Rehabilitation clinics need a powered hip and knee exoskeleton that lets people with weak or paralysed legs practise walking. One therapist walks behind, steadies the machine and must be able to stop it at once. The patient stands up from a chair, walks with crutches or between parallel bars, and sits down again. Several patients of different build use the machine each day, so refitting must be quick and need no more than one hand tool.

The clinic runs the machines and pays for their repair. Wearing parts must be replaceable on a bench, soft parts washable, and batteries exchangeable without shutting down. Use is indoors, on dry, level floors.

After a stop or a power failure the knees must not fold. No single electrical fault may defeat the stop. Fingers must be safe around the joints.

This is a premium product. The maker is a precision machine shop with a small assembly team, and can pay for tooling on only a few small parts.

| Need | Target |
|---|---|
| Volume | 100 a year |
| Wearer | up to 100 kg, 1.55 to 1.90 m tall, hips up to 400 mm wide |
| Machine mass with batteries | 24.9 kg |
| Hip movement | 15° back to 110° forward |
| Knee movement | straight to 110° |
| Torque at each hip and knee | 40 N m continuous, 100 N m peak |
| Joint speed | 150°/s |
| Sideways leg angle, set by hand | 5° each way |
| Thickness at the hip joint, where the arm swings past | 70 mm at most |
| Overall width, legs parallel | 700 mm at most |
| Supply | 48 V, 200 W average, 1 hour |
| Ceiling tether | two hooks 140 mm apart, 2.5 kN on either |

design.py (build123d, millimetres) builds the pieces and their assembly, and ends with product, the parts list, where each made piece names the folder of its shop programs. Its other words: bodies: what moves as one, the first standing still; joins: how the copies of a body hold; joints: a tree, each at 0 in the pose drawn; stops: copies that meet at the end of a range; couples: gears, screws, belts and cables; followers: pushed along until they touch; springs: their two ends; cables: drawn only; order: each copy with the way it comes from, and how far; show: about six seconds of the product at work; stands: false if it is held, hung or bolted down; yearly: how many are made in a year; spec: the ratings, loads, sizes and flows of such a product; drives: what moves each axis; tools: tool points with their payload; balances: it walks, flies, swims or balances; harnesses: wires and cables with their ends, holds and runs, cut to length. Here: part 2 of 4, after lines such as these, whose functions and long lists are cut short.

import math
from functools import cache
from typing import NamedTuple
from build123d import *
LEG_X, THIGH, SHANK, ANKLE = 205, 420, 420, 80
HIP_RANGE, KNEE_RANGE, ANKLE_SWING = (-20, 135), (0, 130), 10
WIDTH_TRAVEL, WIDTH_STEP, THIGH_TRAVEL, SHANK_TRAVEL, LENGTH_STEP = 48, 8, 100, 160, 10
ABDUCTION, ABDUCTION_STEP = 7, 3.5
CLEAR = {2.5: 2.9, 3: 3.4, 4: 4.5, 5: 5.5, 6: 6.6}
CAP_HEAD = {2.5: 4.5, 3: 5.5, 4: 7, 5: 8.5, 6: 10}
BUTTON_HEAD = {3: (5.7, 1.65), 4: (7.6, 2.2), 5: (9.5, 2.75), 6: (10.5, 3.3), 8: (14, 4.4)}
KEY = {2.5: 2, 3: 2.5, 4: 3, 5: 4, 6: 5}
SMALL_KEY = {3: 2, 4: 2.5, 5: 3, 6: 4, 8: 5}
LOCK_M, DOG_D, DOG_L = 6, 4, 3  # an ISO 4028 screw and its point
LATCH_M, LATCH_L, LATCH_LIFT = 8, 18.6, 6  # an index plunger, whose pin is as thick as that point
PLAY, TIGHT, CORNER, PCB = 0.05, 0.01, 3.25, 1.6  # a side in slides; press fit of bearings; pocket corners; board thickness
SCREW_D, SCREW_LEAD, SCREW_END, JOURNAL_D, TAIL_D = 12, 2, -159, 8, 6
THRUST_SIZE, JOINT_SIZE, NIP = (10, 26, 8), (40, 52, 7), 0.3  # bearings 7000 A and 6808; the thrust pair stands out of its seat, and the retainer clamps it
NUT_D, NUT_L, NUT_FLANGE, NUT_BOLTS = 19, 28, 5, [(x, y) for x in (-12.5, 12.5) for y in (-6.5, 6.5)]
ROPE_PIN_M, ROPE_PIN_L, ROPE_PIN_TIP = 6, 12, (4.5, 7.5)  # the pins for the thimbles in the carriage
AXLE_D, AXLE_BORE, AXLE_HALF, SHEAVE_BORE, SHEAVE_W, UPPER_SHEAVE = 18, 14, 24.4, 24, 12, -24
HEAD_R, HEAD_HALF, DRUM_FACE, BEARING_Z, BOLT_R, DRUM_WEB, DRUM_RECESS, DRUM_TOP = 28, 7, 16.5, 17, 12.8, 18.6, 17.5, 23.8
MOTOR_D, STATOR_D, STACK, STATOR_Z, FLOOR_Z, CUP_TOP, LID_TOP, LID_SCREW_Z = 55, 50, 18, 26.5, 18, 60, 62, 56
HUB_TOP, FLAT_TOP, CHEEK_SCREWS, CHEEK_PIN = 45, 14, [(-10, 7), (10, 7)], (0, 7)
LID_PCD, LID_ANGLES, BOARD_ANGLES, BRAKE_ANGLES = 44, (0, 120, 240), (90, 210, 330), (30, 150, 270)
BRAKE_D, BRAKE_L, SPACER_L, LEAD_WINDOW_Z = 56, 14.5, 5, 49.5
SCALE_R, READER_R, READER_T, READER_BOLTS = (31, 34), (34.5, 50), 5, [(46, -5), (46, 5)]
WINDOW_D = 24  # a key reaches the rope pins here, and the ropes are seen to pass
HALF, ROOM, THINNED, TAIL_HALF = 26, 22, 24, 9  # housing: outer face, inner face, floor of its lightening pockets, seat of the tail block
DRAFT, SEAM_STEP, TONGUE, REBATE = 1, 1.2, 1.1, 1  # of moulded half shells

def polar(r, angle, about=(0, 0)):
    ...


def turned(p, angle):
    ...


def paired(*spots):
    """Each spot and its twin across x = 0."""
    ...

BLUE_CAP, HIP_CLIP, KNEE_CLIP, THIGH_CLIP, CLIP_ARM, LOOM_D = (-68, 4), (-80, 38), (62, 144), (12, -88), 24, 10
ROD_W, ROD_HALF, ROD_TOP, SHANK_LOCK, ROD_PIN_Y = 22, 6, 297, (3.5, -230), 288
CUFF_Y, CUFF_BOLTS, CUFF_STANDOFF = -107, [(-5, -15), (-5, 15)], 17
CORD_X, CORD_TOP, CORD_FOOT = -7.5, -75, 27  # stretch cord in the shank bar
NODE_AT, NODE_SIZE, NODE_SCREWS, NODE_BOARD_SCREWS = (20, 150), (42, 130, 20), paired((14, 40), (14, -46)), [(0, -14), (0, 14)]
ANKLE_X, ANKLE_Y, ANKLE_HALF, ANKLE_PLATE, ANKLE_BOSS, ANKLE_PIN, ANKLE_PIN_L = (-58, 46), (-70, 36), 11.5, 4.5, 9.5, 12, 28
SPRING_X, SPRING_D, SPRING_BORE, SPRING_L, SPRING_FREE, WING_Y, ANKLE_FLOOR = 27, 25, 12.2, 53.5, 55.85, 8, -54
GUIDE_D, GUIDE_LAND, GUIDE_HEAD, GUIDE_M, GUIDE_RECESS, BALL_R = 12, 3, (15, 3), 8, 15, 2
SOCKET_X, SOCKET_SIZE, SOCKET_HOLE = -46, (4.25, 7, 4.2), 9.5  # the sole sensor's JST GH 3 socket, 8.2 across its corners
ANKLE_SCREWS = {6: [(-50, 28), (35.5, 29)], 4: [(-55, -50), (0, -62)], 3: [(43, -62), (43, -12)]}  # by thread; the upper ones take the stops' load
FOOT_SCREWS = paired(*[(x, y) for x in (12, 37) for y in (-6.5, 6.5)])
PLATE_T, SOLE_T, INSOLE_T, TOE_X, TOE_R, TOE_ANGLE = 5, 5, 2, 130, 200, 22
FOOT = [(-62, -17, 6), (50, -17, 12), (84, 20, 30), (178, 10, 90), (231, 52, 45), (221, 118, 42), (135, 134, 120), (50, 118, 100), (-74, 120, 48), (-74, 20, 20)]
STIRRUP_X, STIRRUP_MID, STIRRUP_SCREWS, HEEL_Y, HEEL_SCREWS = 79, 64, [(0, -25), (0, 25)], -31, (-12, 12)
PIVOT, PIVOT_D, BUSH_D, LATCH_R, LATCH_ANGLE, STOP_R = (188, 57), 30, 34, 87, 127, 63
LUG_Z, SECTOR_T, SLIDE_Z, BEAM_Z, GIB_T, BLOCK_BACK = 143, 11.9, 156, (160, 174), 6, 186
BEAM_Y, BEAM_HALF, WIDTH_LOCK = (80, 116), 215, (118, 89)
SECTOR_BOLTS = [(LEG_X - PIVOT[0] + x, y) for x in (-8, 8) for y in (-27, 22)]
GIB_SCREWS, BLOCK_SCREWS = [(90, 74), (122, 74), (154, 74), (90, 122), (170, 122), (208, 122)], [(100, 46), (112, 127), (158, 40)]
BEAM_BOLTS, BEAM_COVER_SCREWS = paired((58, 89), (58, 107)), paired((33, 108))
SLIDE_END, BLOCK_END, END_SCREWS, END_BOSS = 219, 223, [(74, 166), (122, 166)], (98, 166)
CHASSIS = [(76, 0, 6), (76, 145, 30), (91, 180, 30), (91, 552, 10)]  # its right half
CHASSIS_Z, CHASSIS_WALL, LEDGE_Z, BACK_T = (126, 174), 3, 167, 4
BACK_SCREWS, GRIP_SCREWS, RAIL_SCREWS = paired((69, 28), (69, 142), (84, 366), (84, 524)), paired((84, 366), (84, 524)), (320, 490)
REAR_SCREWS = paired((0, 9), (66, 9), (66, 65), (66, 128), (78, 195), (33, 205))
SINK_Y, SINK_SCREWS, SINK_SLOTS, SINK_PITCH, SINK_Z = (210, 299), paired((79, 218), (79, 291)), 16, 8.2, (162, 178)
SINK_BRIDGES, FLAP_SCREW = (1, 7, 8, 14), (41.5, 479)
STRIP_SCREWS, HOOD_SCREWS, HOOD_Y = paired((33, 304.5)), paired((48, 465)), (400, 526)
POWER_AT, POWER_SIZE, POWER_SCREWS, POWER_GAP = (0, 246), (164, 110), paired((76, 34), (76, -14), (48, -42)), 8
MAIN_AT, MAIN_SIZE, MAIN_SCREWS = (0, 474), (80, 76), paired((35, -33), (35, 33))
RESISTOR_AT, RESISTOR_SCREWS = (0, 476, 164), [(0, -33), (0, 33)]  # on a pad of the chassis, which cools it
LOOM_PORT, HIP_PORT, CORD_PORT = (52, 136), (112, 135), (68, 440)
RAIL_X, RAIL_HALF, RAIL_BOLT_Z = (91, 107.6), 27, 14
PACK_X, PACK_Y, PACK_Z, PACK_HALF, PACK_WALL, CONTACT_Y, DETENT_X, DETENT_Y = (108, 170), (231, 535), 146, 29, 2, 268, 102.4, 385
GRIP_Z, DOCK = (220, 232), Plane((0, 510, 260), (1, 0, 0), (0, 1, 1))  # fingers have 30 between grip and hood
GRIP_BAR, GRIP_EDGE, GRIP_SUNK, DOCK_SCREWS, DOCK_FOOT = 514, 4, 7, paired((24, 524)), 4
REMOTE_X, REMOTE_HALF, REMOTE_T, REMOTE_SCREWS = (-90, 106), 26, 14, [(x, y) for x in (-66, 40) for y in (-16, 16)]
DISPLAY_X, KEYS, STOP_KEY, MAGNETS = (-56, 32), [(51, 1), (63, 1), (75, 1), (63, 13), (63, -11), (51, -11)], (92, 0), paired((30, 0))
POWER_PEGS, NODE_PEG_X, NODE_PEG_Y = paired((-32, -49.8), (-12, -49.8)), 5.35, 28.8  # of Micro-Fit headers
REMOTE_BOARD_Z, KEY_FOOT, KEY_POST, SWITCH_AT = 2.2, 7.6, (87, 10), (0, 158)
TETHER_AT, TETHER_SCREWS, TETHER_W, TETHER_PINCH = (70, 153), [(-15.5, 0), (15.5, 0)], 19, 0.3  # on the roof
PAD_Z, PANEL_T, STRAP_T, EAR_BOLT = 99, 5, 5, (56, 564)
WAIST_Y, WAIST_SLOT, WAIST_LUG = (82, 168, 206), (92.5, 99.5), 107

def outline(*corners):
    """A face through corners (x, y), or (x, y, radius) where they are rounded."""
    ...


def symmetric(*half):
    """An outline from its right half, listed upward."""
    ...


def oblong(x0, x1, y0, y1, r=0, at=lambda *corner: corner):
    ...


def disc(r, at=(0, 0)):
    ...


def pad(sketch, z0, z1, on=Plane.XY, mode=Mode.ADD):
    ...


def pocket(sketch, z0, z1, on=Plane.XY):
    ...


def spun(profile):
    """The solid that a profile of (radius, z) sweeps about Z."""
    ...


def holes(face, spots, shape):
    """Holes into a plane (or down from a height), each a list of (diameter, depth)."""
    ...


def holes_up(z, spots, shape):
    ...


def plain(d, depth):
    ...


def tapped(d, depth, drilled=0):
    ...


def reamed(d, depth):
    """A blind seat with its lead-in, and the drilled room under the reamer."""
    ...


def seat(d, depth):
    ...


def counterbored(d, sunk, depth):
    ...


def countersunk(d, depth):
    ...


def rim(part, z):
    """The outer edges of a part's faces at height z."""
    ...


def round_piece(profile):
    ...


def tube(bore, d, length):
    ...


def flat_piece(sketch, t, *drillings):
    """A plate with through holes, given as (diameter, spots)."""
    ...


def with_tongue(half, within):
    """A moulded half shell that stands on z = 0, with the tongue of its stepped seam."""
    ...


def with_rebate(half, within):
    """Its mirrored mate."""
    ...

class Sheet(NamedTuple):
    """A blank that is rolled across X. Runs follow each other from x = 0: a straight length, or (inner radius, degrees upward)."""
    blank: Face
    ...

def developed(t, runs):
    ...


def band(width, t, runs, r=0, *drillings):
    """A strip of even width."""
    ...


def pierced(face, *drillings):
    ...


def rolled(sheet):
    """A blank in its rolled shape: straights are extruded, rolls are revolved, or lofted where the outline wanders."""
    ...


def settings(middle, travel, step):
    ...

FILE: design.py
def make_shank_bar():
    half, seat_in, seat_out = ROD_W / 2, SPRING_X - 12, SPRING_X + 6.5
    with BuildPart() as bar:
        pad(symmetric((9, -13, 8), (seat_in, WING_Y, CORNER), (seat_out, WING_Y, 1), (seat_out, WING_Y + 6.5, 2), (half, WING_Y + 12, CORNER),
                      (half, 42, 6), (half + 5, 52, 12), (half, 62, 6), (half, ROD_TOP, 3.5)), -ROD_HALF, ROD_HALF)
        holes(ROD_HALF, [(0, 0)], seat(ANKLE_PIN + 4, 2 * ROD_HALF))
        holes(ROD_HALF, [(SHANK_LOCK[0], y) for y in settings(SHANK + SHANK_LOCK[1], SHANK_TRAVEL, LENGTH_STEP)], plain(DOG_D + 0.1, 2 * ROD_HALF))
        holes(ROD_HALF, [(SHANK_LOCK[0], ROD_PIN_Y)], plain(5, 2 * ROD_HALF))
        pocket(oblong(CORD_FOOT - 7, ROD_TOP + 10, -3.3, 3.3, CORNER), -20, CORD_X + 3.3, Plane.YZ)  # groove of the stretch cord
        holes(Plane.XZ, paired((SPRING_X, 0)), plain(6, WING_Y + 12))  # for the thrust screws
    return bar.part


def ankle_shape(*crest):
    (back, front), (low, high) = ANKLE_X, ANKLE_Y
    return outline((back - 2, low, 1), (front, low, 1), (front, high - 12, 4), (front - 7, high, 4), *crest, (back + 6, high, 4), (back + 1, high - 8, 4))


def make_ankle_frame():
    lean = math.radians(ANKLE_SWING)
    stop = lambda y: ROD_W / 2 / math.cos(lean) + y * math.tan(lean)  # the bar meets these faces at the ends of its swing
    with BuildPart() as frame:
        pad(ankle_shape(), -ANKLE_HALF, ANKLE_HALF)
        pocket([outline((-51.5, ANKLE_FLOOR, CORNER), (43, ANKLE_FLOOR, CORNER), (43, -26, 8), (40, -19, 8), (40, 22, CORNER), (23, 29.5, CORNER), (-10, 32), (-40, 32, 4), (-51.5, 16, 4)),
                symmetric((stop(15), 15), (stop(40), 40))], -ANKLE_HALF, ANKLE_HALF)
        for d, spots in ANKLE_SCREWS.items():
            thread = plain(d, ANKLE_HALF) if d > 3 else tapped(d, 8.5)
            holes(ANKLE_HALF, spots, thread)
            holes_up(-ANKLE_HALF, spots, thread)
        sole = Plane.XZ.offset(-ANKLE_Y[0])
        holes(sole, FOOT_SCREWS, tapped(5, 10.5))
        recess = ANKLE_FLOOR - GUIDE_LAND - ANKLE_Y[0]
        holes(sole, paired((SPRING_X, 0)), [*plain(GUIDE_RECESS, recess), (SPRING_BORE, recess), (SPRING_BORE, recess + GUIDE_LAND)])  # the screws that keep the guides travel here
        holes(Plane.XZ.offset(-20), paired((SPRING_X, 0)), plain(5.5, 20))  # a key reaches the thrust screws from above
        holes(sole, [(SOCKET_X, 0)], plain(SOCKET_HOLE, 20))
    return frame.part


@cache
def make_ankle_plate_a():
    face, top = ANKLE_HALF + ANKLE_PLATE, ANKLE_Y[1]
    with BuildPart() as plate:
        pad(ankle_shape((30, top, 8), (6, top + 12, 24), (-24, top, 8)), ANKLE_HALF, face)
        pad(disc(10), ANKLE_BOSS, face)
        pocket([oblong(*span, ANKLE_FLOOR - 3, 20, 6.5) for span in ((-49, -17), (17, 39))], ANKLE_HALF, face - 2)  # the disc springs stand in these
        holes_up(ANKLE_BOSS, [(0, 0)], reamed(ANKLE_PIN, ANKLE_PIN_L / 2 + 0.1 - ANKLE_BOSS))  # blind: the two plates shut the pin in
        for d, spots in ANKLE_SCREWS.items():
            holes(face, spots, plain(CLEAR[d], ANKLE_PLATE))
        holes(face, [(x, HEEL_Y) for x in HEEL_SCREWS], plain(4, ANKLE_PLATE))
    return plate.part


def make_ankle_plate_b():
    return mirror(make_ankle_plate_a(), Plane.XY)


GUIDE_L = SPRING_L + GUIDE_LAND
SPRING_GUIDE = [(0, -GUIDE_L), (GUIDE_D / 2 - 0.3, -GUIDE_L), (GUIDE_D / 2, 0.3 - GUIDE_L), (GUIDE_D / 2, 0), (GUIDE_HEAD[0] / 2, 0), (GUIDE_HEAD[0] / 2, GUIDE_HEAD[1]), (0, GUIDE_HEAD[1])]


def make_spring_guide():
    with BuildPart() as guide:
        add(spun(SPRING_GUIDE))
        holes_up(-GUIDE_L, [(0, 0)], tapped(GUIDE_M, 14, 45))
    return guide.part


def make_cuff_block():
    return flat_piece(oblong(-10.5, 10.5, -25, 25, 4), CUFF_STANDOFF, (CLEAR[5], CUFF_BOLTS))


# ---------------------------------------------------------------- braces, straps and foot

BELT_W, BELT_T, BELT_BAR = 50, 4, 8  # padded webbing, and the bar of a brace that it turns round
TAPE_W, TAPE_T, BINDING_W = 40, 0.8, 5  # hook-and-loop tape, which holds 8 N/cm2 in shear; edge binding
LAP_GAP = 2 * TAPE_T + 0.02


def tape(sheet, start, end, face=-1, width=TAPE_W):
    """A tape that is sewn on a sheet's lower (-1) or upper (1) face between two places on its blank, and follows its rolls."""
    runs, x = [], 0
    for run in sheet.runs:
        length = developed(sheet.t, [run])
        share, x = (min(end, x + length) - max(start, x)) / length, x + length
        if share > 0 and isinstance(run, tuple):
            runs.append((run[0] - TAPE_T if run[1] * face > 0 else run[0] + sheet.t, run[1] * share))
        elif share > 0:
            runs.append(run * share)
    return sheet.at(start) * Pos(0, 0, sheet.t if face > 0 else -TAPE_T) * rolled(band(width, TAPE_T, tuple(runs)))


class Cuff(NamedTuple):
    """A brace round the front of a limb. Each strap is screwed to it, runs round brace and limb, through a slot in the brace, and back onto itself:
    the hook tape at its end takes hold anywhere on the loop tape that covers the rest."""
    t: float
    flat: float  # where the roll starts
    r: float
    angle: float
    slot: float  # rear edge of the slots
    straps: tuple  # their heights
    corners: tuple  # of the empty strap: inner front, and rear
    tail: tuple  # its runs past the back of the limb
    padding: float
    hooks: float  # length of the hook tape
    tip: float = 20

    def fixings(self, x, y=0):
        return [(x + self.tip / 2, y + v) for v in (-13, 13)]

    @property
    def roll_end(self):
        return developed(self.t, (self.flat, (self.r, self.angle)))

    def brace(self, screws):
        half, back, front = self.straps[-1] + BELT_W / 2, self.slot - BELT_BAR, self.slot + 2 * BELT_T + 1
        side = [(back, half + 7, 5), (front + 5, half + 7, 8), (front + 15, half + 1, 8), (self.roll_end + self.tip, half + 1, 6)]
        blank = pierced(outline(*side, *[(x, -y, r) for x, y, r in side[::-1]]), (CLEAR[5], screws), *[(self.t, self.fixings(self.roll_end, y)) for y in self.straps])
        slots = [oblong(self.slot, front, y - BELT_W / 2 - 1.5, y + BELT_W / 2 + 1.5, 1.5).outer_wire() for y in self.straps]
        return Sheet(Face(blank.outer_wire(), [*blank.inner_wires(), *slots]), self.t, (self.flat, (self.r, self.angle)))

    def strap(self):
        t, (inner, rear) = BELT_T, self.corners
        front = (1, (self.r + self.t, self.angle), self.tip, (inner, 180 - self.angle))
        far = Sheet(None, t, front).at(developed(t, front)).position + (self.flat - 1, 0, -t)
        across = far.Z + TAPE_T - 2 * t - 2 * (rear + t)
        back = (far.X - self.slot + BELT_BAR, (rear, 90), across, (rear, 90), BELT_BAR)
        lap = ((t, -180), BELT_BAR + LAP_GAP, (rear + t, -90), across + 2 * t, (rear + t + LAP_GAP, -self.tail[0]), self.tail[1])
        return band(BELT_W, t, front + back + lap, 0, (CLEAR[self.t], self.fixings(developed(t, front[:2]))))

    def loop_tape(self):
        strap = self.strap()
        return tape(strap, developed(BELT_T, strap.runs[:3]) - 2, developed(BELT_T, strap.runs) - self.hooks - 1)

    def hook_tape(self):
        strap = self.strap()
        return tape(strap, developed(BELT_T, strap.runs) - self.hooks, developed(BELT_T, strap.runs) - 1)

    def binding(self):
        strap = self.strap()
        return tape(strap, developed(BELT_T, strap.runs[:-5]) + 1, developed(BELT_T, strap.runs) - 1, 1, BINDING_W)

    def pad(self):
        runs = (4, (self.r - self.padding, self.angle), self.tip + 4)
        heads = [spot for y in self.straps for spot in self.fixings(developed(self.padding, runs[:2]), y)]
        return band(2 * self.straps[-1] + BELT_W + 12, self.padding, runs, 3, (7.5, heads))


# The thigh strap closes on girths up to 700 and the shin straps up to 500, with all their hook tape still lapped; turned round the bar, they hold 890 and 630 N
THIGH_SCREWS, SHIN_SCREWS = [(11, 0), (33, 0)], [(15 + x, y) for x, y in CUFF_BOLTS]
THIGH_CUFF = Cuff(t=4, flat=42, r=76, angle=70, slot=-6, straps=(0,), corners=(54, 50), tail=(90, 45), padding=4, hooks=140)
SHIN_CUFF = Cuff(t=3, flat=27, r=62, angle=100, slot=-6, straps=(-31, 31), corners=(37, 44), tail=(83, 3), padding=8, hooks=100)
HEEL_RUNS = (56, (47, 180), 96)
HEEL_BAND = band(50, 2, HEEL_RUNS, 10, (CLEAR[4], [(30 - x, 0) for x in HEEL_SCREWS]), (4, [(developed(2, HEEL_RUNS) - 10, 0)]))
STIRRUP_RUNS = (60, (10, 90), 80, (10, 90), 60)
INSTEP_RUNS, LADDER_RUNS, BUCKLE_AT = (26, (12, 62), 30.4, (40, 20), 2), (26, (12.5, 62), 39.3, (40.5, 56), 60), 6
INSTEP_SLOPE = developed(3, INSTEP_RUNS[:2])
INSTEP_STRAP = band(26, 3, INSTEP_RUNS, 2, (4, [(10, 0)]), (CLEAR[4], [(INSTEP_SLOPE + BUCKLE_AT, 0)]))
INSTEP_PAD = band(46, 5, (18, (35, 56), 18), 5)


def stirrup():
    length = developed(2, STIRRUP_RUNS)
    shape = outline(*[(x, way * y, r) for way in (1, -1) for x, y, r in [(0, 18, 14), (45, 33, 30), (length - 45, 33, 30), (length, 18, 14)][::way]])
    floor = [(length / 2 + y, 0) for _, y in STIRRUP_SCREWS]
    return Sheet(pierced(shape, (CLEAR[4], [*floor, (14, 0)]), (4, [(length - 14, 0), (length - 33, -19), (length - 33, 19)])), 2, STIRRUP_RUNS)


def footplate():
    return Sheet(pierced(outline(*FOOT), (SOCKET_HOLE, [(SOCKET_X, 0)])), PLATE_T, (TOE_X, (TOE_R, TOE_ANGLE)))


def sole():
    return Sheet(pierced(outline(*FOOT), (5, FOOT_SCREWS)), SOLE_T, (TOE_X, (TOE_R + PLATE_T, TOE_ANGLE)))  # a key reaches each screw


def insole():
    return Sheet(outline((114, 22, 3), (177, 15, 85), (226, 54, 41), (217, 114, 38), (135, 129, 60), (114, 125, 3)), INSOLE_T, (TOE_X, (TOE_R - INSOLE_T, TOE_ANGLE)))


def drilled_footplate(sheet, way):
    with BuildPart() as plate:
        add(rolled(sheet))
        holes_up(0, FOOT_SCREWS, countersunk(5, PLATE_T))
        holes(PLATE_T, [(STIRRUP_X + x, way * (STIRRUP_MID + y)) for x, y in STIRRUP_SCREWS], plain(4, PLATE_T))
    return plate.part


def make_right_footplate():
    return drilled_footplate(footplate(), 1)


def make_left_footplate():
    return drilled_footplate(footplate().mirrored(), -1)


def make_right_sole():
    return rolled(sole())


def make_left_sole():
    return rolled(sole().mirrored())


def make_right_insole():
    return rolled(insole())


def make_left_insole():
    return rolled(insole().mirrored())


def make_stirrup():
    return rolled(stirrup())


def make_heel_band():
    return rolled(HEEL_BAND)


def make_instep_strap():
    return rolled(INSTEP_STRAP)


def make_instep_pad():
    return rolled(INSTEP_PAD)


def make_thigh_brace():
    return rolled(THIGH_CUFF.brace(THIGH_SCREWS))


def make_thigh_strap():
    return rolled(THIGH_CUFF.strap())


def make_thigh_pad():
    return rolled(THIGH_CUFF.pad())


def make_shin_brace():
    return rolled(SHIN_CUFF.brace(SHIN_SCREWS))


def make_shin_pad():
    return rolled(SHIN_CUFF.pad())


def make_shin_strap():
    return rolled(SHIN_CUFF.strap())


# ---------------------------------------------------------------- pelvis and hip blocks

STOP_PIN, LATCH = polar(STOP_R, LATCH_ANGLE, PIVOT), polar(LATCH_R, LATCH_ANGLE, PIVOT)
PIVOT_END = BEAM_Z[1] + GIB_T + 1
PIVOT_JOURNAL = [(0, LUG_Z), (PIVOT_D / 2 - 0.02, LUG_Z), (PIVOT_D / 2 - 0.02, PIVOT_END - 0.2), (PIVOT_D / 2 - 0.32, PIVOT_END + 0.1), (0, PIVOT_END + 0.1)]
PIVOT_CAP = [(0, 0), (21, 0), (21, 4), (15.5, 9), (0, 9)]
CAP_SCREWS = [polar(10.5, a) for a in (60, 180, 300)]


def make_pelvic_beam():
    (low, high), (front, back) = BEAM_Y, BEAM_Z
    with BuildPart() as beam:
        pad(oblong(-BEAM_HALF, BEAM_HALF, low + PLAY, high - PLAY, 3), front, back)
        holes(back, BEAM_BOLTS, counterbored(6, 6.5, back - front))
        holes(back, BEAM_COVER_SCREWS, tapped(3, 8))
        holes(back, paired(*[(x, WIDTH_LOCK[1]) for x in settings(WIDTH_LOCK[0] + WIDTH_TRAVEL / 2, WIDTH_TRAVEL, WIDTH_STEP)]), plain(DOG_D + 0.1, back - front))
        pocket(oblong(-46, 46, low + 8, high - 13, 6.5), front, back)  # between its bolts the chassis' bridge shares the load
        x, y = STOP_PIN
        pocket([oblong(way * (x - 2.5), way * (x + WIDTH_TRAVEL + 2.5), y - 2.7, y + 2.7, 2.65) for way in (1, -1)], front, back)
    return beam.part


@cache
def make_right_hip_slide():
    back = BEAM_Z[1] + PLAY
    with BuildPart() as slide:
        pad(outline((82, 32, 4), (212, 32, 22), (SLIDE_END, 68, 10), (SLIDE_END, 130, 6), (150, 136, 20), (82, 132, 4)), SLIDE_Z, back)
        pad(disc(21, PIVOT), SLIDE_Z, PIVOT_END - 1)
        pocket(oblong(70, 230, *BEAM_Y), BEAM_Z[0] - PLAY, PIVOT_END)
        pocket(oblong(85, 153, 35, 68, 6.5), SLIDE_Z + 2.5, back)
        pad(disc(4, BLOCK_SCREWS[0]), SLIDE_Z, back)
        holes(PIVOT_END - 1, [PIVOT], seat(BUSH_D, 30))
        holes(back, GIB_SCREWS, tapped(4, 12))
        holes(back, BLOCK_SCREWS, plain(CLEAR[3], 20))
        holes(back, [LATCH], plain(LATCH_M, 20))
        holes(back, [STOP_PIN], plain(5, 20))
        holes(Plane.YZ.offset(SLIDE_END), END_SCREWS, tapped(3, 5))
    return slide.part


def make_left_hip_slide():
    return mirror(make_right_hip_slide(), Plane.YZ)


def make_slide_gib():
    shape = outline((83, 67, 3), (161, 67, 3), (172, 81, 4), (216, 81, 3), (216, 129, 5), (152, 129, 3), (146, 117, 4), (103, 117, 4), (98, 129, 3), (83, 129, 3))
    return flat_piece(shape, GIB_T, (CLEAR[4], GIB_SCREWS), (LOCK_M, [WIDTH_LOCK]))


@cache
def make_right_hip_sector():
    back, arm = LUG_Z + SECTOR_T, lambda *corner: turned(corner, LATCH_ANGLE)
    with BuildPart() as sector:
        pad(outline((-22, -35, 12), (33, -35, 5), (33, 30, 5), (0, 30, 10), arm(LATCH_R + 7, -17, 5), arm(LATCH_R + 7, 17, 5), (-22, 0, 20)), LUG_Z, back)
        add(spun(PIVOT_JOURNAL))  # in one piece with the plate: 130 N m bend it with 50 MPa
        holes(PIVOT_END + 0.1, [(0, 0)], plain(12, 40))
        holes(PIVOT_END + 0.1, CAP_SCREWS, tapped(4, 9))
        holes(back, SECTOR_BOLTS, counterbored(6, 6.3, 12))
        holes(back, [polar(LATCH_R, a) for a in settings(LATCH_ANGLE, 2 * ABDUCTION, ABDUCTION_STEP)], plain(DOG_D + 0.1, 12))
        with BuildSketch(Plane.XY.offset(LUG_Z)):
            SlotArc(Edge.make_circle(STOP_R, start_angle=LATCH_ANGLE - ABDUCTION + 0.15, end_angle=LATCH_ANGLE + ABDUCTION - 0.15), 5.4)
        extrude(amount=12, mode=Mode.SUBTRACT)
    return sector.part


def make_left_hip_sector():
    return mirror(make_right_hip_sector(), Plane.YZ)


def make_pivot_cap():
    with BuildPart() as cap:
        add(spun(PIVOT_CAP))
        holes(9, CAP_SCREWS, countersunk(4, 9))
    return cap.part


def block_skin(inset):
    """The hip block's crowned outside, or its room."""
    def ring(shrink, drop, z, facet=0):
        x0, x1, y0, y1 = 78 + inset + shrink / 3, BLOCK_END - inset - shrink, 27 + inset + shrink, 141 - inset - drop
        return Pos(0, 0, z) * outline((x0, y0, 5), (x1 - 6, y0, 24), (x1, 68, 20), (x1, y1 - 4, 9), (150, y1, 200), (x0 + facet, y1 - 3, 5))
    with BuildPart() as skin:
        loft([ring(0, 0, BEAM_Z[1] + 3), ring(0.6, 1.2, BLOCK_BACK - 4.5 - inset / 2), ring(2, 4, BLOCK_BACK - 1.5 - inset, 3), ring(5, 10, BLOCK_BACK - inset, 7)])
        extrude(ring(0, 0, SLIDE_Z - inset), BEAM_Z[1] + 3 - SLIDE_Z + inset)
    return skin.part


@cache
def make_right_hip_block_cover():
    with BuildPart() as cover:
        add(block_skin(0))
        add(block_skin(2), mode=Mode.SUBTRACT)
        pad([disc(3.5, p) for p in BLOCK_SCREWS], BEAM_Z[1] + PLAY, BLOCK_BACK - 1)
        pad([disc(3, (x, 105)) for x in (150, 205)], BEAM_Z[1] + PLAY + GIB_T, BLOCK_BACK - 1)  # rests on the gib
        holes_up(BEAM_Z[1], BLOCK_SCREWS, plain(2.3, 9))
        pad([disc(3.5, p) for p in END_SCREWS], SLIDE_END + PLAY, BLOCK_END - 1, Plane.YZ)
        holes(Plane.YZ.offset(BLOCK_END), END_SCREWS, plain(CLEAR[3], BLOCK_END - SLIDE_END))
        pad(pierced(disc(8, END_BOSS), (10, [END_BOSS])), BLOCK_END, BLOCK_END + 1.2, Plane.YZ)
        pocket([disc(22.5, PIVOT), disc(5.5, WIDTH_LOCK), oblong(LATCH[0] - 7.5, LATCH[0] + 7.5, LATCH[1] - 12, 160, 6)], BEAM_Z[1], BLOCK_BACK + 1)
        pocket(oblong(70, 86, BEAM_Y[0] - 0.5, BEAM_Y[1] + 0.5), SLIDE_Z, BEAM_Z[1] + 0.5)
    return cover.part


def make_left_hip_block_cover():
    return mirror(make_right_hip_block_cover(), Plane.YZ)


# ---------------------------------------------------------------- torso

def shifted(at, spots):
    return [(at[0] + x, at[1] + y) for x, y in spots]


def flank(way, x):
    """A side face of the torso, with spots given as (way * y, z)."""
    return Plane((way * x, 0, 0), (0, way, 0), (way, 0, 0))

def make_chassis():
    (front, back), (low, high) = CHASSIS_Z, BEAM_Y
    narrow, wide, top = CHASSIS[0][0], CHASSIS[-1][0], CHASSIS[-1][1]

    def boss(wall, y):
        x = wall - CHASSIS_WALL
        return [(x, y - 13, 6.5), (wall - 13, y - 5, 4), (wall - 13, y + 5, 4), (x, y + 13, 6.5)]

    inside = symmetric((narrow - CHASSIS_WALL, CHASSIS_WALL, 6.5), *boss(narrow, 28), *boss(narrow, 142)[:3], (narrow + 3, 161, 6.5), (wide - CHASSIS_WALL, 181, 26),
                       *[c for y in (320, 366, 490) for c in boss(wide, y)], *boss(wide, 524)[:2],
                       (wide - 13, top - 13, 6.5), (TETHER_AT[0] - 8, top - 13, 4), (TETHER_AT[0] - 16, top - CHASSIS_WALL, 6.5))
    with BuildPart() as chassis:
        pad(symmetric(*CHASSIS), front, back)
        pocket(inside, front, LEDGE_Z)
        pad(symmetric((narrow - CHASSIS_WALL, low - 5, 6.5), (narrow - CHASSIS_WALL, low - 12), (narrow, low - 12), (narrow, 142), (narrow - 13, 142), (narrow - 13, high + 5, 6.5)),
            144, LEDGE_Z)  # bridge under the pelvic beam
        pocket(oblong(-46, 46, low - 15, high + 15, 6.5), front, BEAM_Z[0] - 4)
        pocket([oblong(-56, 56, 16, 64, 6.5), oblong(-56, 56, 132, 197, 6.5), oblong(-74, 74, 312, 538, 6.5), oblong(-86, 86, 381, 475, 6.5)], front, back - 2)
        pad([disc(4.5, p) for p in HOOD_SCREWS + shifted(MAIN_AT, MAIN_SCREWS)], LEDGE_Z, back)
        pad(Pos(*RESISTOR_AT[:2]) * oblong(-10, 10, -38, 38, 5), RESISTOR_AT[2], back)
        holes(back, shifted(RESISTOR_AT, RESISTOR_SCREWS), plain(3, back - RESISTOR_AT[2]))
        pocket(oblong(-wide, wide, low, high), BEAM_Z[0], back)
        pocket([oblong(-68, 68, SINK_Y[0] + 6, SINK_Y[1] - 5, 6.5), oblong(-25, 25, 408, 430, 6.5)], front, back)
        holes(back, REAR_SCREWS + STRIP_SCREWS + HOOD_SCREWS + shifted(MAIN_AT, MAIN_SCREWS) + shifted(POWER_AT, POWER_SCREWS), tapped(3, 8))
        holes(back, SINK_SCREWS, plain(4, back - LEDGE_Z))
        holes(back, GRIP_SCREWS, tapped(5, 12))
        holes(back, [CORD_PORT], plain(8, 3))
        holes(Plane.ZX.offset(top), [SWITCH_AT[::-1]], plain(6.2, 5))
        holes(Plane.ZX.offset(top), [spot for at in paired(TETHER_AT) for spot in shifted(at[::-1], TETHER_SCREWS)], tapped(5, 9.5))
        holes(BEAM_Z[0], BEAM_BOLTS, plain(6, 16))
        holes_up(front, BACK_SCREWS, tapped(4, 10))
        for way in (1, -1):
            holes(flank(way, narrow), [(way * LOOM_PORT[0], LOOM_PORT[1])], plain(13, 5))
            holes(flank(way, narrow), [(way * HIP_PORT[0], HIP_PORT[1])], plain(10, 5))
            holes(flank(way, wide), [(way * (CONTACT_Y - 12), PACK_Z)], plain(12, 5))
            holes(flank(way, wide), [(way * y, PACK_Z + z) for y in RAIL_SCREWS for z in (-RAIL_BOLT_Z, RAIL_BOLT_Z)], tapped(4, 8.5))
    return chassis.part


def make_back_plate():
    (low, middle, high), narrow, wide = WAIST_Y, CHASSIS[0][0], CHASSIS[-1][0]
    lugs = [(narrow, low - 30), (WAIST_LUG, low - 20), (WAIST_LUG, low + 20), (narrow, low + 30), (narrow, middle - 30), (WAIST_LUG, middle - 20), (WAIST_LUG, high + 20), (wide - 1, high + 20)]
    shape = symmetric(CHASSIS[0], *[(*corner, 5) for corner in lugs], (wide, 545, 20), (74, 582, 12), (34, 582, 10), (26, 562, 6))
    with BuildPart() as plate:
        pad(shape, 0, BACK_T)
        holes_up(0, BACK_SCREWS, countersunk(4, BACK_T))
        holes(BACK_T, paired(EAR_BOLT), plain(CLEAR[5], BACK_T))
        pocket([oblong(*(way * x for x in WAIST_SLOT), y - 15, y + 15, CORNER) for way in (1, -1) for y in WAIST_Y], 0, BACK_T)  # for 25 mm webbing
    return plate.part


def make_rear_cover():
    shape = symmetric(*CHASSIS[:3], (CHASSIS[-1][0], SINK_Y[0] - 0.3, 1))
    return flat_piece(shape, 3, (CLEAR[3], REAR_SCREWS + BEAM_COVER_SCREWS))


def make_trim_strip():
    return flat_piece(oblong(-91, 91, SINK_Y[1] + 0.3, SINK_Y[1] + 11, 1), 3, (CLEAR[3], STRIP_SCREWS))


def make_heat_sink():
    (low, high), (inner, outer) = SINK_Y, SINK_Z
    whole, halves = (low + 9, high - 8), [(low + 9, low + 39), (high - 38, high - 8)]
    with BuildPart() as sink:
        pad(oblong(-91, 91, low, high, 1), CHASSIS_Z[1], outer)
        pad(oblong(-67.5, 67.5, low + 6.5, high - 5.5, 6.5), inner, outer)
        slots = [SINK_PITCH * (k - (SINK_SLOTS - 1) / 2) for k in range(SINK_SLOTS)]
        pocket([oblong(x - 2.8, x + 2.8, *whole, 2.7) for x in slots], outer - 3, outer)
        pocket([oblong(x - 2.8, x + 2.8, *span, 2.7) for k, x in enumerate(slots) for span in (halves if k in SINK_BRIDGES else [whole])], inner + 5, outer)
        holes(outer, SINK_SCREWS, plain(CLEAR[4], 4))
    return sink.part


def hood_skin(inset):
    (low, high), base = HOOD_Y, CHASSIS_Z[1]
    ring = lambda shrink, z: Pos(0, 0, z) * symmetric((60 - shrink, low + shrink, 28 - shrink), (60 - shrink, high - shrink, 14 - shrink))
    crown = lambda shrink, z: Pos(0, 0, z) * oblong(shrink - 38, 38 - shrink, low + 18 + shrink, high - 9 - inset, 3)
    with BuildPart() as skin:
        loft([ring(inset, base - inset), ring(inset + 3, base + 20 - inset)], ruled=True)
        fillet(rim(skin.part, base + 20 - inset), 6 - inset)
        loft([crown(inset, base + 19 - inset), crown(inset + 8, base + 28 - inset)], ruled=True)
    return skin.part


def flap_shape(gap):
    x, y = FLAP_SCREW
    half = [(x - 3 - gap, 3 + gap, 2.5), (x + 2.5 - gap, 3 + gap, 1), (x + 2.5 - gap, 7 + gap, 1), (x + 11 + gap, 7 + gap, 1)]
    return outline(*[(u, y + way * v, r) for way in (1, -1) for u, v, r in half[::way]])


def make_service_flap():
    return flat_piece(flap_shape(0), 1, (3, [FLAP_SCREW]))


def make_computer_hood():
    base = CHASSIS_Z[1]
    with BuildPart() as hood:
        add(hood_skin(0))
        add(hood_skin(2.4), mode=Mode.SUBTRACT)
        pad([disc(5, p) for p in HOOD_SCREWS], base, base + 19)
        holes(base + 20, HOOD_SCREWS, counterbored(3, 6, 20))
        pocket([disc(23, (0, 491)), oblong(-28, 28, 443, 453, 4.9)], base + 27.1, base + 29)  # seats of the badges
        pad(disc(3, FLAP_SCREW), base + 12, base + 19)
        pocket(flap_shape(0.3), base + 19, base + 22)
        pocket(oblong(45.5, 50, FLAP_SCREW[1] - 5, FLAP_SCREW[1] + 5, 1), base + 15, base + 20)  # service port, for the programmer's lead
        holes(base + 19, [FLAP_SCREW], plain(2.3, 7))
        pocket(oblong(47.5, 60, 488, 512, 1), base + 19.4, base + 21)
        holes(Plane.XZ.offset(1 - HOOD_Y[0]), [(x, base + 8) for x in range(-24, 25, 8)], plain(4.5, 7))  # the buzzer sounds downward
    return hood.part


def grip_shape():
    outer = symmetric((0, 380, 330), (72, 368, 8), (84, 348, 8), (99, 378, 30), (80, 452, 150), (98, 520, 16), (88, 538, 12))
    inner = symmetric((0, 400, 300), (72, 390, 12), (59, 452, 150), (70, GRIP_BAR, 12))
    return Face(outer.outer_wire(), [inner.outer_wire()])


def make_grip_frame():
    front, back = GRIP_Z
    with BuildPart() as grip:
        pad(grip_shape(), front, back)
        fillet(grip.edges().group_by(Axis.Z)[-1] + grip.edges().group_by(Axis.Z)[0], GRIP_EDGE)
        holes(back, GRIP_SCREWS, counterbored(5, GRIP_SUNK, back - front))
        holes(back, DOCK_SCREWS, plain(4, back - front))
    return grip.part


def make_controller_dock():
    (front, back), bar = GRIP_Z, GRIP_BAR - 0.3
    with BuildPart() as dock:
        pad(oblong(-42, 42, -REMOTE_HALF - 3, 17, 4), -REMOTE_T - 6, -REMOTE_T + 4, DOCK)
        pad(oblong(-36, 36, bar - 16, bar, 4), front - DOCK_FOOT, back + 18)
        pad(oblong(-36, 36, bar - 16, bar + 18, 4), front - DOCK_FOOT, front)
        pocket(oblong(-50, 50, bar, bar + 30), front, back + 0.3)
        pocket(oblong(-110, 110, -REMOTE_HALF - 0.3, 40), -REMOTE_T, 20, DOCK)
        holes(DOCK.offset(-REMOTE_T), MAGNETS, plain(12.4, 3))
        holes(front, DOCK_SCREWS, plain(CLEAR[4], DOCK_FOOT))
    return dock.part


GRIP_POST = [(3.5, CHASSIS_Z[1]), (7.5, CHASSIS_Z[1]), (7.5, GRIP_Z[0] - 1), (6.5, GRIP_Z[0]), (3.5, GRIP_Z[0])]


def make_grip_post():
    return round_piece(GRIP_POST)


def remote_shape(inset):
    (left, right), half = REMOTE_X, REMOTE_HALF - inset
    return outline((left + inset, 10 - half, 9 - inset), (-66, -half, 30), (right - inset, -half, 22 - inset), (right - inset, half, 22 - inset), (-66, half, 30), (left + inset, half - 10, 9 - inset))


def remote_shell(way):
    """Half of the controller's case, from the seam to its front (1) or back (-1)."""
    with BuildPart() as shell:
        pad(remote_shape(0), *sorted((0, way * REMOTE_T)))
        fillet(rim(shell.part, way * REMOTE_T), 4)
        pocket(remote_shape(2.2), *sorted((0, way * (REMOTE_T - 1.7))))
    return shell.part


def make_controller_back():
    with BuildPart() as back:
        add(remote_shell(-1))
        pad([disc(4.2, p) for p in REMOTE_SCREWS] + [disc(2.5, KEY_POST)], 1 - REMOTE_T, REMOTE_BOARD_Z)
        pad([disc(8, p) for p in MAGNETS], 1 - REMOTE_T, 5 - REMOTE_T)
        holes_up(-REMOTE_T, REMOTE_SCREWS, counterbored(3, 12.5, 20))
        holes_up(-REMOTE_T, MAGNETS, plain(12.4, 3))
        holes(Plane.YZ.offset(REMOTE_X[1] + 1), [(0, -6)], plain(8, 5))
    return back.part


def make_controller_front():
    with BuildPart() as front:
        add(remote_shell(1))
        pad([disc(3.2, p) for p in REMOTE_SCREWS], REMOTE_BOARD_Z + PCB, REMOTE_T - 1)
        holes_up(REMOTE_BOARD_Z + PCB, REMOTE_SCREWS, plain(2.3, 8.6))
        pocket(oblong(*DISPLAY_X, -13, 13, 2), 5, REMOTE_T)
        holes(REMOTE_T, KEYS, plain(10, 3))
        holes(REMOTE_T, [STOP_KEY], [(17, 0), (12, 1.2), (12, 3)])
    return front.part


def key_feet(spots):
    add([Pos(*p) * spun([(0, 0), (1.6, 0), (1.3, -KEY_FOOT), (0, -KEY_FOOT)]) for p in spots])  # they stand on the board, between the switches


def make_keypad():
    with BuildPart() as keypad:
        pad(outline((44.5, -17, 3), (70, -17, 3), (82, -4, 3), (82, 7, 3), (68, 20, 3), (57, 20, 3), (44.5, 7, 3)), 0, 0.6)  # springy web
        extrude([disc(4.6, k) for k in KEYS], 4.5, taper=DRAFT)
        fillet(rim(keypad.part, 4.5), 1)
        key_feet(shifted(KEYS[1], paired((6, -6), (6, 6))))
    return keypad.part


def make_stop_key():
    with BuildPart() as key:
        add(spun([(0, 0), (9, 0), (9, 0.6), (5.6, 0.6), (5.5, 4, 1.5), (0, 4)]))
        key_feet(paired((5.6, 0)))
    return key.part


def rail_section():
    """The battery rail's extrusion, with its T-slot: corners (x, z), and two hollows."""
    (x0, x1), h = RAIL_X, RAIL_HALF
    half = [(x0, h), (x1 - 2, h), (x1, h - 2), (x1, 2.9), (104, 2.9), (104, 8.4), (94, 8.4)]
    hollows = [[(x0 + 1.5, way * 19), (x1 - 2, way * 19), (x1 - 2, way * (h - 1.5)), (x0 + 1.5, way * (h - 1.5))] for way in (1, -1)]
    return half + [(x, -z) for x, z in half[::-1]], hollows


def make_battery_rail():
    corners, hollows = rail_section()
    with BuildPart() as rail:
        pad(outline(*corners), -PACK_Y[1], -PACK_Y[0], Plane.XZ)
        pocket([outline(*h) for h in hollows], -PACK_Y[1], -PACK_Y[0], Plane.XZ)
        holes(flank(1, RAIL_X[1]), [(y, z) for y in RAIL_SCREWS for z in (-RAIL_BOLT_Z, RAIL_BOLT_Z)], counterbored(4, 11.6, 17))
        inner = flank(-1, -RAIL_X[0])
        holes(inner, [(12 - CONTACT_Y, 0)], plain(12, 3))
        holes(inner, [(28 - CONTACT_Y, 0)], countersunk(3, 3))
        holes(RAIL_HALF, [(DETENT_X, DETENT_Y)], plain(6, 2 * RAIL_HALF))
    return rail.part


def pack_shape(inset):
    (x0, x1), (y0, y1) = PACK_X, PACK_Y
    return outline((x0 + inset, y0 + inset, 7 - inset), (x1 - inset, y0 + inset, 30 - inset), (x1 - inset, y1 - inset, 7 - inset), (x0 + inset, y1 - inset, 7 - inset))


def pack_skin(inset):
    """Half of the battery's outside, or its room, with a degree of draft."""
    with BuildPart() as skin:
        extrude(pack_shape(inset), PACK_HALF - inset, taper=DRAFT)
        fillet(rim(skin.part, PACK_HALF - inset), 5 - inset)
    return skin.part


def pack_room():
    with BuildPart() as room:
        add(pack_skin(PACK_WALL))
        extrude(oblong(PACK_X[0] - 1, PACK_X[0] + 3, CONTACT_Y, CONTACT_Y + 16), 2.4, taper=DRAFT)  # the contact's neck passes here
    return room.part


@cache
def pack_half():
    x = PACK_X[0]
    with BuildPart() as shell:
        add(pack_skin(0))
        for y0, y1 in ((CONTACT_Y + 22, DETENT_Y - 1.4), (DETENT_Y + 1.4, PACK_Y[1] - 10)):  # half of the T-rib, parted for the detent
            pad(oblong(x - 6, x + 1, y0, y1), 0, 2.5)
            extrude(oblong(x - 6.6, x - 4.2, y0, y1), 8, taper=DRAFT)
        add(pack_room(), mode=Mode.SUBTRACT)
        mark = symmetric((3, -16), (3, -14.5), (0.75, -14.5), (0.75, 14.5), (3, 14.5), (3, 16))  # it shows where the detent holds
        extrude(Pos(x + 9, DETENT_Y, PACK_HALF - 0.6) * mark, 1, taper=-3 * DRAFT, mode=Mode.SUBTRACT)
    return shell.part


def make_battery_shell_a():
    return with_tongue(pack_half(), pack_shape(TONGUE))


def make_battery_shell_b():
    return with_rebate(pack_half(), pack_shape(REBATE))


# ---------------------------------------------------------------- pads and harness

WING_ANGLE = 42
PANEL_RUNS = (22, (70, WING_ANGLE), 150, (70, WING_ANGLE), 22)
WRAP_RUNS = (22, (10, 180 - WING_ANGLE), 116, (5, 180), 92, (5, -180), 92, (5, 180), 84)  # folded, as it hangs empty; opened out, the two lap by 120 round a waist of 1.15 m
WRAP_LAP, WRAP_TAPES = 120, (-40, 40)  # hook tapes inside the right wrap's end take hold anywhere along the loop tapes outside the left, with 770 N
SHOULDER_RUNS, RAIL_START = (30, (10, 148), 40, (400, 32)), 66
SHOULDER_LINE = [(0, 56), (60, 56), (150, 84), (330, 52), (425, 78), (482, 150)]  # the strap's middle on its blank
PULL_STRAP = band(38, 2, (85, (2, -180), 16))
SIDE_STRAP = band(25, 2, (70, (2, 180), 42, (5.3, -180), 82))
CHEST_STRAP = band(20, 2, (30, (2, 90), 4.2, (2, 90), 60))
WAIST_STRAP = band(25, 2, (22, (10, 14.8), 46, (4.3, 205), 16.5, (10, -25), 22))
TETHER_LOOP = band(TETHER_W, 2, (44, (4.3, 180), 50, (5.35, 180), 46))
LOOP_TAB = band(48, 1.5, (7, (PANEL_T / 2, 180), 20))


def make_back_cushion():
    return flat_piece(symmetric((60, -45, 25), (96, -15, 20), (78, 40, 60), (88, 300, 300), (84, 520, 30), (50, 551, 15)), CHASSIS_Z[0] - BACK_T - PAD_Z)


def back_panel():
    middle = developed(PANEL_T, PANEL_RUNS) / 2
    shape = symmetric((68, -42, 25), (middle, 45, 30), (middle, 430, 120), (68, 560, 20))
    return Sheet(Pos(middle, 0) * shape, PANEL_T, PANEL_RUNS)


def torso_wrap():
    end = developed(PANEL_T, WRAP_RUNS)
    return Sheet(outline((0, -112, 8), (62, -112, 20), (150, -142, 60), (end, -142, 36), (end, 142, 36), (150, 142, 60), (62, 112, 20), (0, 112, 8)), PANEL_T, WRAP_RUNS)


def ribbon(line, half_widths, radii, end_r):
    """A blank that follows a bent middle line."""
    points, sides = [Vector(p) for p in line], {1: [], -1: []}
    ways = [(b - a).normalized() for a, b in zip(points, points[1:])]
    for p, before, after, half, r in zip(points, ways[:1] + ways, ways + ways[-1:], half_widths, [None, *radii, None]):
        normal = Vector(0, 0, 1).cross(before + after) / (1 + before.dot(after))
        for way in sides:
            corner = p + normal * half * way
            sides[way].append((corner.X, corner.Y, r - way * math.copysign(half, before.cross(after).Z) if r else end_r))
    return outline(*sides[-1], *sides[1][::-1])


def shoulder_strap():
    return Sheet(pierced(ribbon(SHOULDER_LINE, (19, 19, 29, 29, 29, 22), (50, 200, 220, 110), 9), (CLEAR[5], [(12, EAR_BOLT[0])])), STRAP_T, SHOULDER_RUNS)


def strap_rail():
    """The piping on a shoulder strap; its blank starts some way along the strap's long curve."""
    start = developed(STRAP_T, SHOULDER_RUNS[:3])
    line = [(x - start - RAIL_START, y) for x, y in [(160, 80), (333, 52), (428, 78), (450, 106)]]
    return Sheet(ribbon(line, [3.5] * 4, (220, 100), 1), 3, (0, (400 + STRAP_T, 32 - math.degrees(RAIL_START / (400 + STRAP_T + 1.5)))))


def make_back_panel():
    return rolled(back_panel())


def make_torso_wrap():
    return rolled(torso_wrap())


def make_wrap_loop_tape():
    return tape(torso_wrap(), developed(PANEL_T, WRAP_RUNS[:2]) + 4, developed(PANEL_T, WRAP_RUNS) - 2)


def make_wrap_hook_tape():
    end = developed(PANEL_T, WRAP_RUNS) - 2
    return tape(torso_wrap(), end - WRAP_LAP, end, 1)


def make_right_shoulder_strap():
    return rolled(shoulder_strap())


def make_left_shoulder_strap():
    return rolled(shoulder_strap().mirrored())


def make_right_strap_rail():
    return rolled(strap_rail())


def make_left_strap_rail():
    return rolled(strap_rail().mirrored())


def strap_tail():
    """The free end of a shoulder strap's upper adjuster, which hangs down the back."""
    return Sheet(ribbon([(0, 0), (132, 0), (222, 46)], [12.5] * 3, (60,), 1), 2, (13, (4, -108), 41, (10, -72)))


def make_right_strap_tail():
    return rolled(strap_tail().mirrored())


def make_left_strap_tail():
    return rolled(strap_tail())


def make_tether_loop():
    return rolled(TETHER_LOOP)


def make_loop_tab():
    return rolled(LOOP_TAB)


def make_waist_strap():
    return rolled(WAIST_STRAP)


def make_pull_strap():
    return rolled(PULL_STRAP)


def make_side_strap():
    return rolled(SIDE_STRAP)


def make_chest_strap():
    return rolled(CHEST_STRAP)


# ---------------------------------------------------------------- bare boards

def board_shape(size, r=3):
    return oblong(-size[0] / 2, size[0] / 2, -size[1] / 2, size[1] / 2, r)


def make_servo_board():
    return flat_piece(board_shape((54, 51.5), 16), PCB, (3.2, [polar(LID_PCD / 2, a) for a in BOARD_ANGLES]))


def make_power_board():
    return flat_piece(board_shape(POWER_SIZE), PCB, (3.2, POWER_SCREWS), (3, POWER_PEGS))


def make_main_board():
    return flat_piece(board_shape(MAIN_SIZE), PCB, (3.2, MAIN_SCREWS))


def make_node_board():
    return flat_piece(board_shape((36, 68), 2), PCB, (3.2, NODE_BOARD_SCREWS), (3, paired((NODE_PEG_X, NODE_PEG_Y), (NODE_PEG_X, -NODE_PEG_Y))))


def make_controller_board():
    return flat_piece(outline((-72, -21, 4), (99, -21, 14), (99, 21, 14), (-72, 21, 4)), PCB, (3.2, REMOTE_SCREWS))


# ---------------------------------------------------------------- bought parts

def hexagon(flats):
    return outline(*[polar(flats / math.sqrt(3), 60 * k) for k in range(6)])


@cache
def make_screw(name):
    kind, size = name.split()
    d, length = (float(v) for v in size.lstrip("M").split("x"))
    shank = [(0, -length), (0.38 * d, -length), (d / 2, 0.12 * d - length)]
    if kind == "ISO4762":
        top, key, head = d, KEY[d], [(d / 2, 0), (CAP_HEAD[d] / 2, 0), (CAP_HEAD[d] / 2, 0.9 * d), (0.45 * CAP_HEAD[d], d)]
    elif kind == "ISO7380":
        (wide, top), key = BUTTON_HEAD[d], SMALL_KEY[d]
        head = [(d / 2, 0), (wide / 2, 0), (wide / 2, 0.15 * top), (0.42 * wide, 0.6 * top), (0.25 * wide, top)]
    elif kind == "ISO10642":
        top, key, head = 0, SMALL_KEY[d], [(d / 2, -0.62 * d), (1.12 * d, 0)]
    elif kind == "ISO4028":
        top, key, head = 0, d / 2, [(d / 2, 0)]
        shank = [(0, -length), (DOG_D / 2 - 0.4, -length), (DOG_D / 2, 0.4 - length), (DOG_D / 2, DOG_L - length), (d / 2, DOG_L - length)]
    else:
        top, key, head = 2.4, 2, [(d / 2, 0), (2.75, 0), (2.75, 1.4), (1.8, 2.4)]
        shank = [(0, -length), (0.3, -length), (d / 2, 0.8 * d - length)]
    with BuildPart() as screw:
        add(spun([*shank, *head, (0, top)]))
        pocket(hexagon(key), top - 0.42 * d, top)
    return screw.part


def make_nut(d, flats, high):
    return flat_piece(hexagon(flats), high, (d, [(0, 0)]))


def make_pin(d, length):
    return round_piece([(0, 0), (d / 2 - 0.3, 0), (d / 2, 0.6), (d / 2, length - 0.6), (d / 2 - 0.3, length), (0, length)])


def make_grooved_pin():
    half = [(0, 0), (2.2, 0), (2.5, 0.6), (2.5, 6.7), (2.54, 8)]  # the grooves swell its middle
    return round_piece(half + [(r, 20 - z) for r, z in half[::-1]])


def make_rivet(grip):
    head = [(0, 2.4), (1.4, 2.15), (2.7, 1.3), (3.5, 0), (2, 0)]
    return round_piece([*head, *[(r, -grip - z) for r, z in head[::-1]]])


def make_inner_ring(bore, d, width):
    return tube(bore, bore + 0.32 * (d - bore), width)


def make_outer_ring(bore, d, width):
    seal, lip = (bore + 0.32 * (d - bore)) / 2 + 0.05, d / 2 - 0.1 * (d - bore)
    return round_piece([(seal, 0.3), (lip, 0.3), (lip, 0), (d / 2 - 0.3, 0), (d / 2, 0.3), (d / 2, width - 0.3), (d / 2 - 0.3, width), (lip, width), (lip, width - 0.3), (seal, width - 0.3)])


NEEDLE_BEARING_BORE = AXLE_D  # shaft diameter, inside the needles
NEEDLE_BEARING_OD = SHEAVE_BORE  # outside diameter, once pressed in
NEEDLE_BEARING_L = SHEAVE_W  # width
NEEDLE_BEARING_NEEDLE = 2.5  # needle diameter
NEEDLE_BEARING_N = 17  # needles
NEEDLE_BEARING_WALL = 0.5  # cup wall


def make_needle_bearing_cup():
    with BuildPart() as cup:
        Cylinder(NEEDLE_BEARING_OD / 2, NEEDLE_BEARING_L)
        fillet(cup.edges().filter_by(GeomType.CIRCLE), 0.8 * NEEDLE_BEARING_WALL)  # drawn and rolled over
        Cylinder(NEEDLE_BEARING_OD / 2 - NEEDLE_BEARING_WALL, NEEDLE_BEARING_L - 2 * NEEDLE_BEARING_WALL, mode=Mode.SUBTRACT)
        Cylinder(NEEDLE_BEARING_BORE / 2 + 0.2 * NEEDLE_BEARING_NEEDLE, NEEDLE_BEARING_L, mode=Mode.SUBTRACT)  # the lips keep the cage in
    return Pos(0, 0, NEEDLE_BEARING_L / 2) * cup.part


def make_needle_bearing_needles():
    middle, room = (NEEDLE_BEARING_BORE + NEEDLE_BEARING_NEEDLE) / 2, NEEDLE_BEARING_L - 2 * NEEDLE_BEARING_WALL
    with BuildPart() as needles:
        Cylinder(middle + 0.25 * NEEDLE_BEARING_NEEDLE, room - 0.2)  # the cage
        Cylinder(middle - 0.2 * NEEDLE_BEARING_NEEDLE, room, mode=Mode.SUBTRACT)
        with PolarLocations(middle, NEEDLE_BEARING_N):
            Cylinder(NEEDLE_BEARING_NEEDLE / 2 - 0.01, room - 0.4 * NEEDLE_BEARING_NEEDLE - 0.6)
    return Pos(0, 0, NEEDLE_BEARING_L / 2) * needles.part


def make_flanged_bush(bore, d, length, flange, t):
    return round_piece([(bore / 2, -length), (d / 2, -length), (d / 2, 0), (flange / 2, 0), (flange / 2, t), (bore / 2, t)])


def make_grommet(bore, hole):
    lip = hole / 2 + 1.5
    return round_piece([(bore / 2, 2), (lip, 2), (lip, 0), (hole / 2, 0), (hole / 2, -CHASSIS_WALL), (hole / 2 + 0.5, -CHASSIS_WALL), (hole / 2 - 0.5, -CHASSIS_WALL - 2), (bore / 2, -CHASSIS_WALL - 2)])


def make_blanking_plug():
    r = WINDOW_D / 2
    return round_piece([(0, 0), (r - 1, 0), (r - 1, -3.5), (r - 0.5, -3.5), (r + 0.02, -2.5), (r + 0.02, 0), (r + 1.5, 0), (r + 1, 1), (0, 1)])


def make_ball_screw(extra):
    top = LID_TOP + extra
    with BuildPart() as screw:
        add(spun([(0, SCREW_END - 6), (TAIL_D / 2, SCREW_END - 6), (TAIL_D / 2, SCREW_END - 1), (4, SCREW_END - 1), (4, SCREW_END + 1), (SCREW_D / 2, SCREW_END + 1),
                  (SCREW_D / 2, -1), (7, -1), (7, 2), (THRUST_SIZE[0] / 2, 2), (THRUST_SIZE[0] / 2, FLOOR_Z - 0.5), (JOURNAL_D / 2, FLOOR_Z - 0.5),
                  (JOURNAL_D / 2, HUB_TOP + 7), (TAIL_D / 2, HUB_TOP + 7), (TAIL_D / 2, top), (0, top)]))
        pocket(oblong(2.8, 5, -1, 1), 26, 36)
        if extra:
            pocket(oblong(1.8, 5, -1, 1), LID_TOP + 2, LID_TOP + 12)
    return screw.part


def make_ball_nut():
    with BuildPart() as nut:
        pad(disc(17.3) & oblong(-20, 20, -9.8, 9.8), 0, NUT_FLANGE)
        pad(disc(NUT_D / 2 - 0.01), NUT_FLANGE - NUT_L, 0)
        holes(NUT_FLANGE, [(0, 0)], plain(SCREW_D, NUT_L))
        holes(NUT_FLANGE, NUT_BOLTS, plain(CLEAR[3], NUT_FLANGE))
    return nut.part


def make_key():
    return flat_piece(oblong(0, 2, -1, 1), 10)


def make_stator():
    return round_piece([(17.5, 0), (18.8, 0), (18.8, -4, 1), (22.8, -4, 1), (22.8, 0), (STATOR_D / 2, 0), (STATOR_D / 2, STACK), (22.8, STACK),
                        (22.8, STACK + 4, 1), (21, STACK + 4), (21, STACK + 6.5), (18.8, STACK + 6.5), (18.8, STACK), (17.5, STACK)])


def make_brake_body():
    with BuildPart() as brake:
        add(spun([(7.5, 0), (BRAKE_D / 2, 0), (BRAKE_D / 2, 2), (25, 2), (25, 4), (BRAKE_D / 2, 4), (BRAKE_D / 2, BRAKE_L), (7.5, BRAKE_L), (7.5, 4.1), (19, 4.1), (19, 1.9), (7.5, 1.9)]))
        holes(BRAKE_L, [polar(LID_PCD / 2, a) for a in BRAKE_ANGLES], counterbored(3, 3.5, BRAKE_L))
        holes(BRAKE_L, [polar(LID_PCD / 2, a) for a in BOARD_ANGLES], plain(3, 7))
    return brake.part


def make_brake_disc():
    with BuildPart() as rotor:
        add(spun([(3, 2), (18, 2), (18, 4), (7, 4), (7, 12), (3, 12)]))
        pocket(oblong(0, 4, -1, 1), 2, 12)
    return rotor.part


def make_rope_pin():
    (d, tip), r = ROPE_PIN_TIP, ROPE_PIN_M / 2
    with BuildPart() as pin:
        add(spun([(0, -ROPE_PIN_L), (d / 2 - 0.5, -ROPE_PIN_L), (d / 2, 0.8 - ROPE_PIN_L), (d / 2, tip - ROPE_PIN_L), (r, tip - ROPE_PIN_L), (r, 0), (0, 0)]))
        pocket(hexagon(r), -2.5, 0)
    return pin.part


def make_thrust_screw(d, length):
    with BuildPart() as screw:
        add(spun([(0, -1), (d / 2 - 0.7, -1), (d / 2, -0.3), (d / 2, length - BALL_R), (0, length - BALL_R)]))
        Sphere(BALL_R)
        pocket(hexagon(d / 2), length - 3 - BALL_R, length)
    return screw.part


def make_encoder_scale():
    with BuildPart() as scale:
        revolve(Rot(0, 0, 16) * (Plane.XZ * oblong(*SCALE_R, 1 - ROOM, -DRUM_FACE)), Axis.Z, 170)
    return scale.part


def make_encoder_reader():
    return flat_piece(oblong(*READER_R, -8, 8, 1), READER_T, (CLEAR[2.5], READER_BOLTS))


def make_plunger_body():
    with BuildPart() as body:
        pad(disc(LATCH_M / 2), -LATCH_L, 0)
        pad(hexagon(10), 0, 4)
        holes(4, [(0, 0)], plain(DOG_D + 0.1, LATCH_L + 4))
    return body.part


def make_plunger_pin():
    r, tip = DOG_D / 2, -LATCH_L - 5.5
    return round_piece([(0, tip), (r - 0.4, tip), (r, tip + 0.4), (r, 4), (4.5, 4), (4.5, 10), (6.5, 11), (6.5, 16, 1.5), (0, 16)])


def make_ball_plunger():
    with BuildPart() as plunger:
        pad(disc(3), -14, 0)
        with Locations((0, 0, -13.25)):
            Sphere(1.75)
        pocket(hexagon(3), -2.5, 0)
    return plunger.part


def make_p_clip():
    with BuildPart() as clip:
        pad(oblong(-6, CLIP_ARM, -6, 6, 2), 0, 1.5)
        pad(disc(LOOM_D / 2 + 1.5, (CLIP_ARM, LOOM_D / 2 + 1.5)), -6, 6, Plane.XZ)
        pocket(disc(LOOM_D / 2, (CLIP_ARM, LOOM_D / 2 + 1.6)), -6, 6, Plane.XZ)
        holes(1.5, [(0, 0)], plain(CLEAR[4], 2))
    return clip.part


def make_lead_clip(d):
    with BuildPart() as clip:
        pad(oblong(-3.5, 3.5, -4, 4, 1), 0, 1)
        pad(disc(d / 2 + 0.9, (0, 1 + d / 2)), -2, 2, Plane.XZ)
        pocket(disc(d / 2 + 0.1, (0, 1 + d / 2)), -4, 4, Plane.XZ)
    return clip.part


def make_cell_pack():
    x = sum(PACK_X) / 2
    with BuildPart() as pack:
        for layer in range(4):
            y = CONTACT_Y - 2 + 66 * layer
            pad([disc(13, (x + a, b)) for a in (-13.2, 13.2) for b in (-13.2, 13.2)][layer == 0:], -y - 65, -y, Plane.XZ)
        pad(oblong(x - 14, x + 14, PACK_Y[0] + 12, PACK_Y[1] - 6), PACK_WALL - PACK_HALF, PACK_HALF - PACK_WALL)  # cell holder and protection board
        pad(oblong(100, x, CONTACT_Y + 0.1, CONTACT_Y + 15.9), -2.3, 2.3)
        pad(oblong(95, 103.4, CONTACT_Y, CONTACT_Y + 16), -8, 8)
    return pack.part


def make_battery_plug():
    with BuildPart() as plug:
        pad(oblong(94, 103.4, PACK_Y[0], CONTACT_Y), -8, 8)
        holes(flank(-1, -94), [(28 - CONTACT_Y, 0)], plain(3, 7))
    return plug.part


def make_braking_resistor():
    with BuildPart() as resistor:
        pad(oblong(-14, 14, -38, 38, 2), 0, 2)
        pad(outline((-14, 0), (14, 0), (14, 13, 2), (-14, 13, 2)), -28, 28, Plane.XZ)
        pad(oblong(-4, 4, -10, 10, 1), 13, 17)  # thermal cut-out, in series with the winding
        holes(2, RESISTOR_SCREWS, plain(CLEAR[3], 2))
    return resistor.part


def make_main_switch():
    with BuildPart() as switch:
        pad(oblong(-5, 5, -0.4, 0.4), -18.6, -13.5)
        pad(oblong(-6.5, 6.5, -4, 4), -13.5, -CHASSIS_WALL)
        add(spun([(0, -CHASSIS_WALL), (3, -CHASSIS_WALL), (3, 4.5), (1.35, 4.5), (1.35, 6), (2.4, 6), (2.4, 14.2, 1.3), (0, 14.2)]))
    return switch.part

def make_display():
    with BuildPart() as display:
        pad(oblong(DISPLAY_X[0] - 3, DISPLAY_X[1] + 3, -16, 16), 0, 7.8)
        pad(oblong(DISPLAY_X[0] + 0.3, DISPLAY_X[1] - 0.3, -12.7, 12.7, 2), 0, 9.4)
    return display.part


CORD_START = DOCK.from_local_coords((REMOTE_X[1], 0, -6))
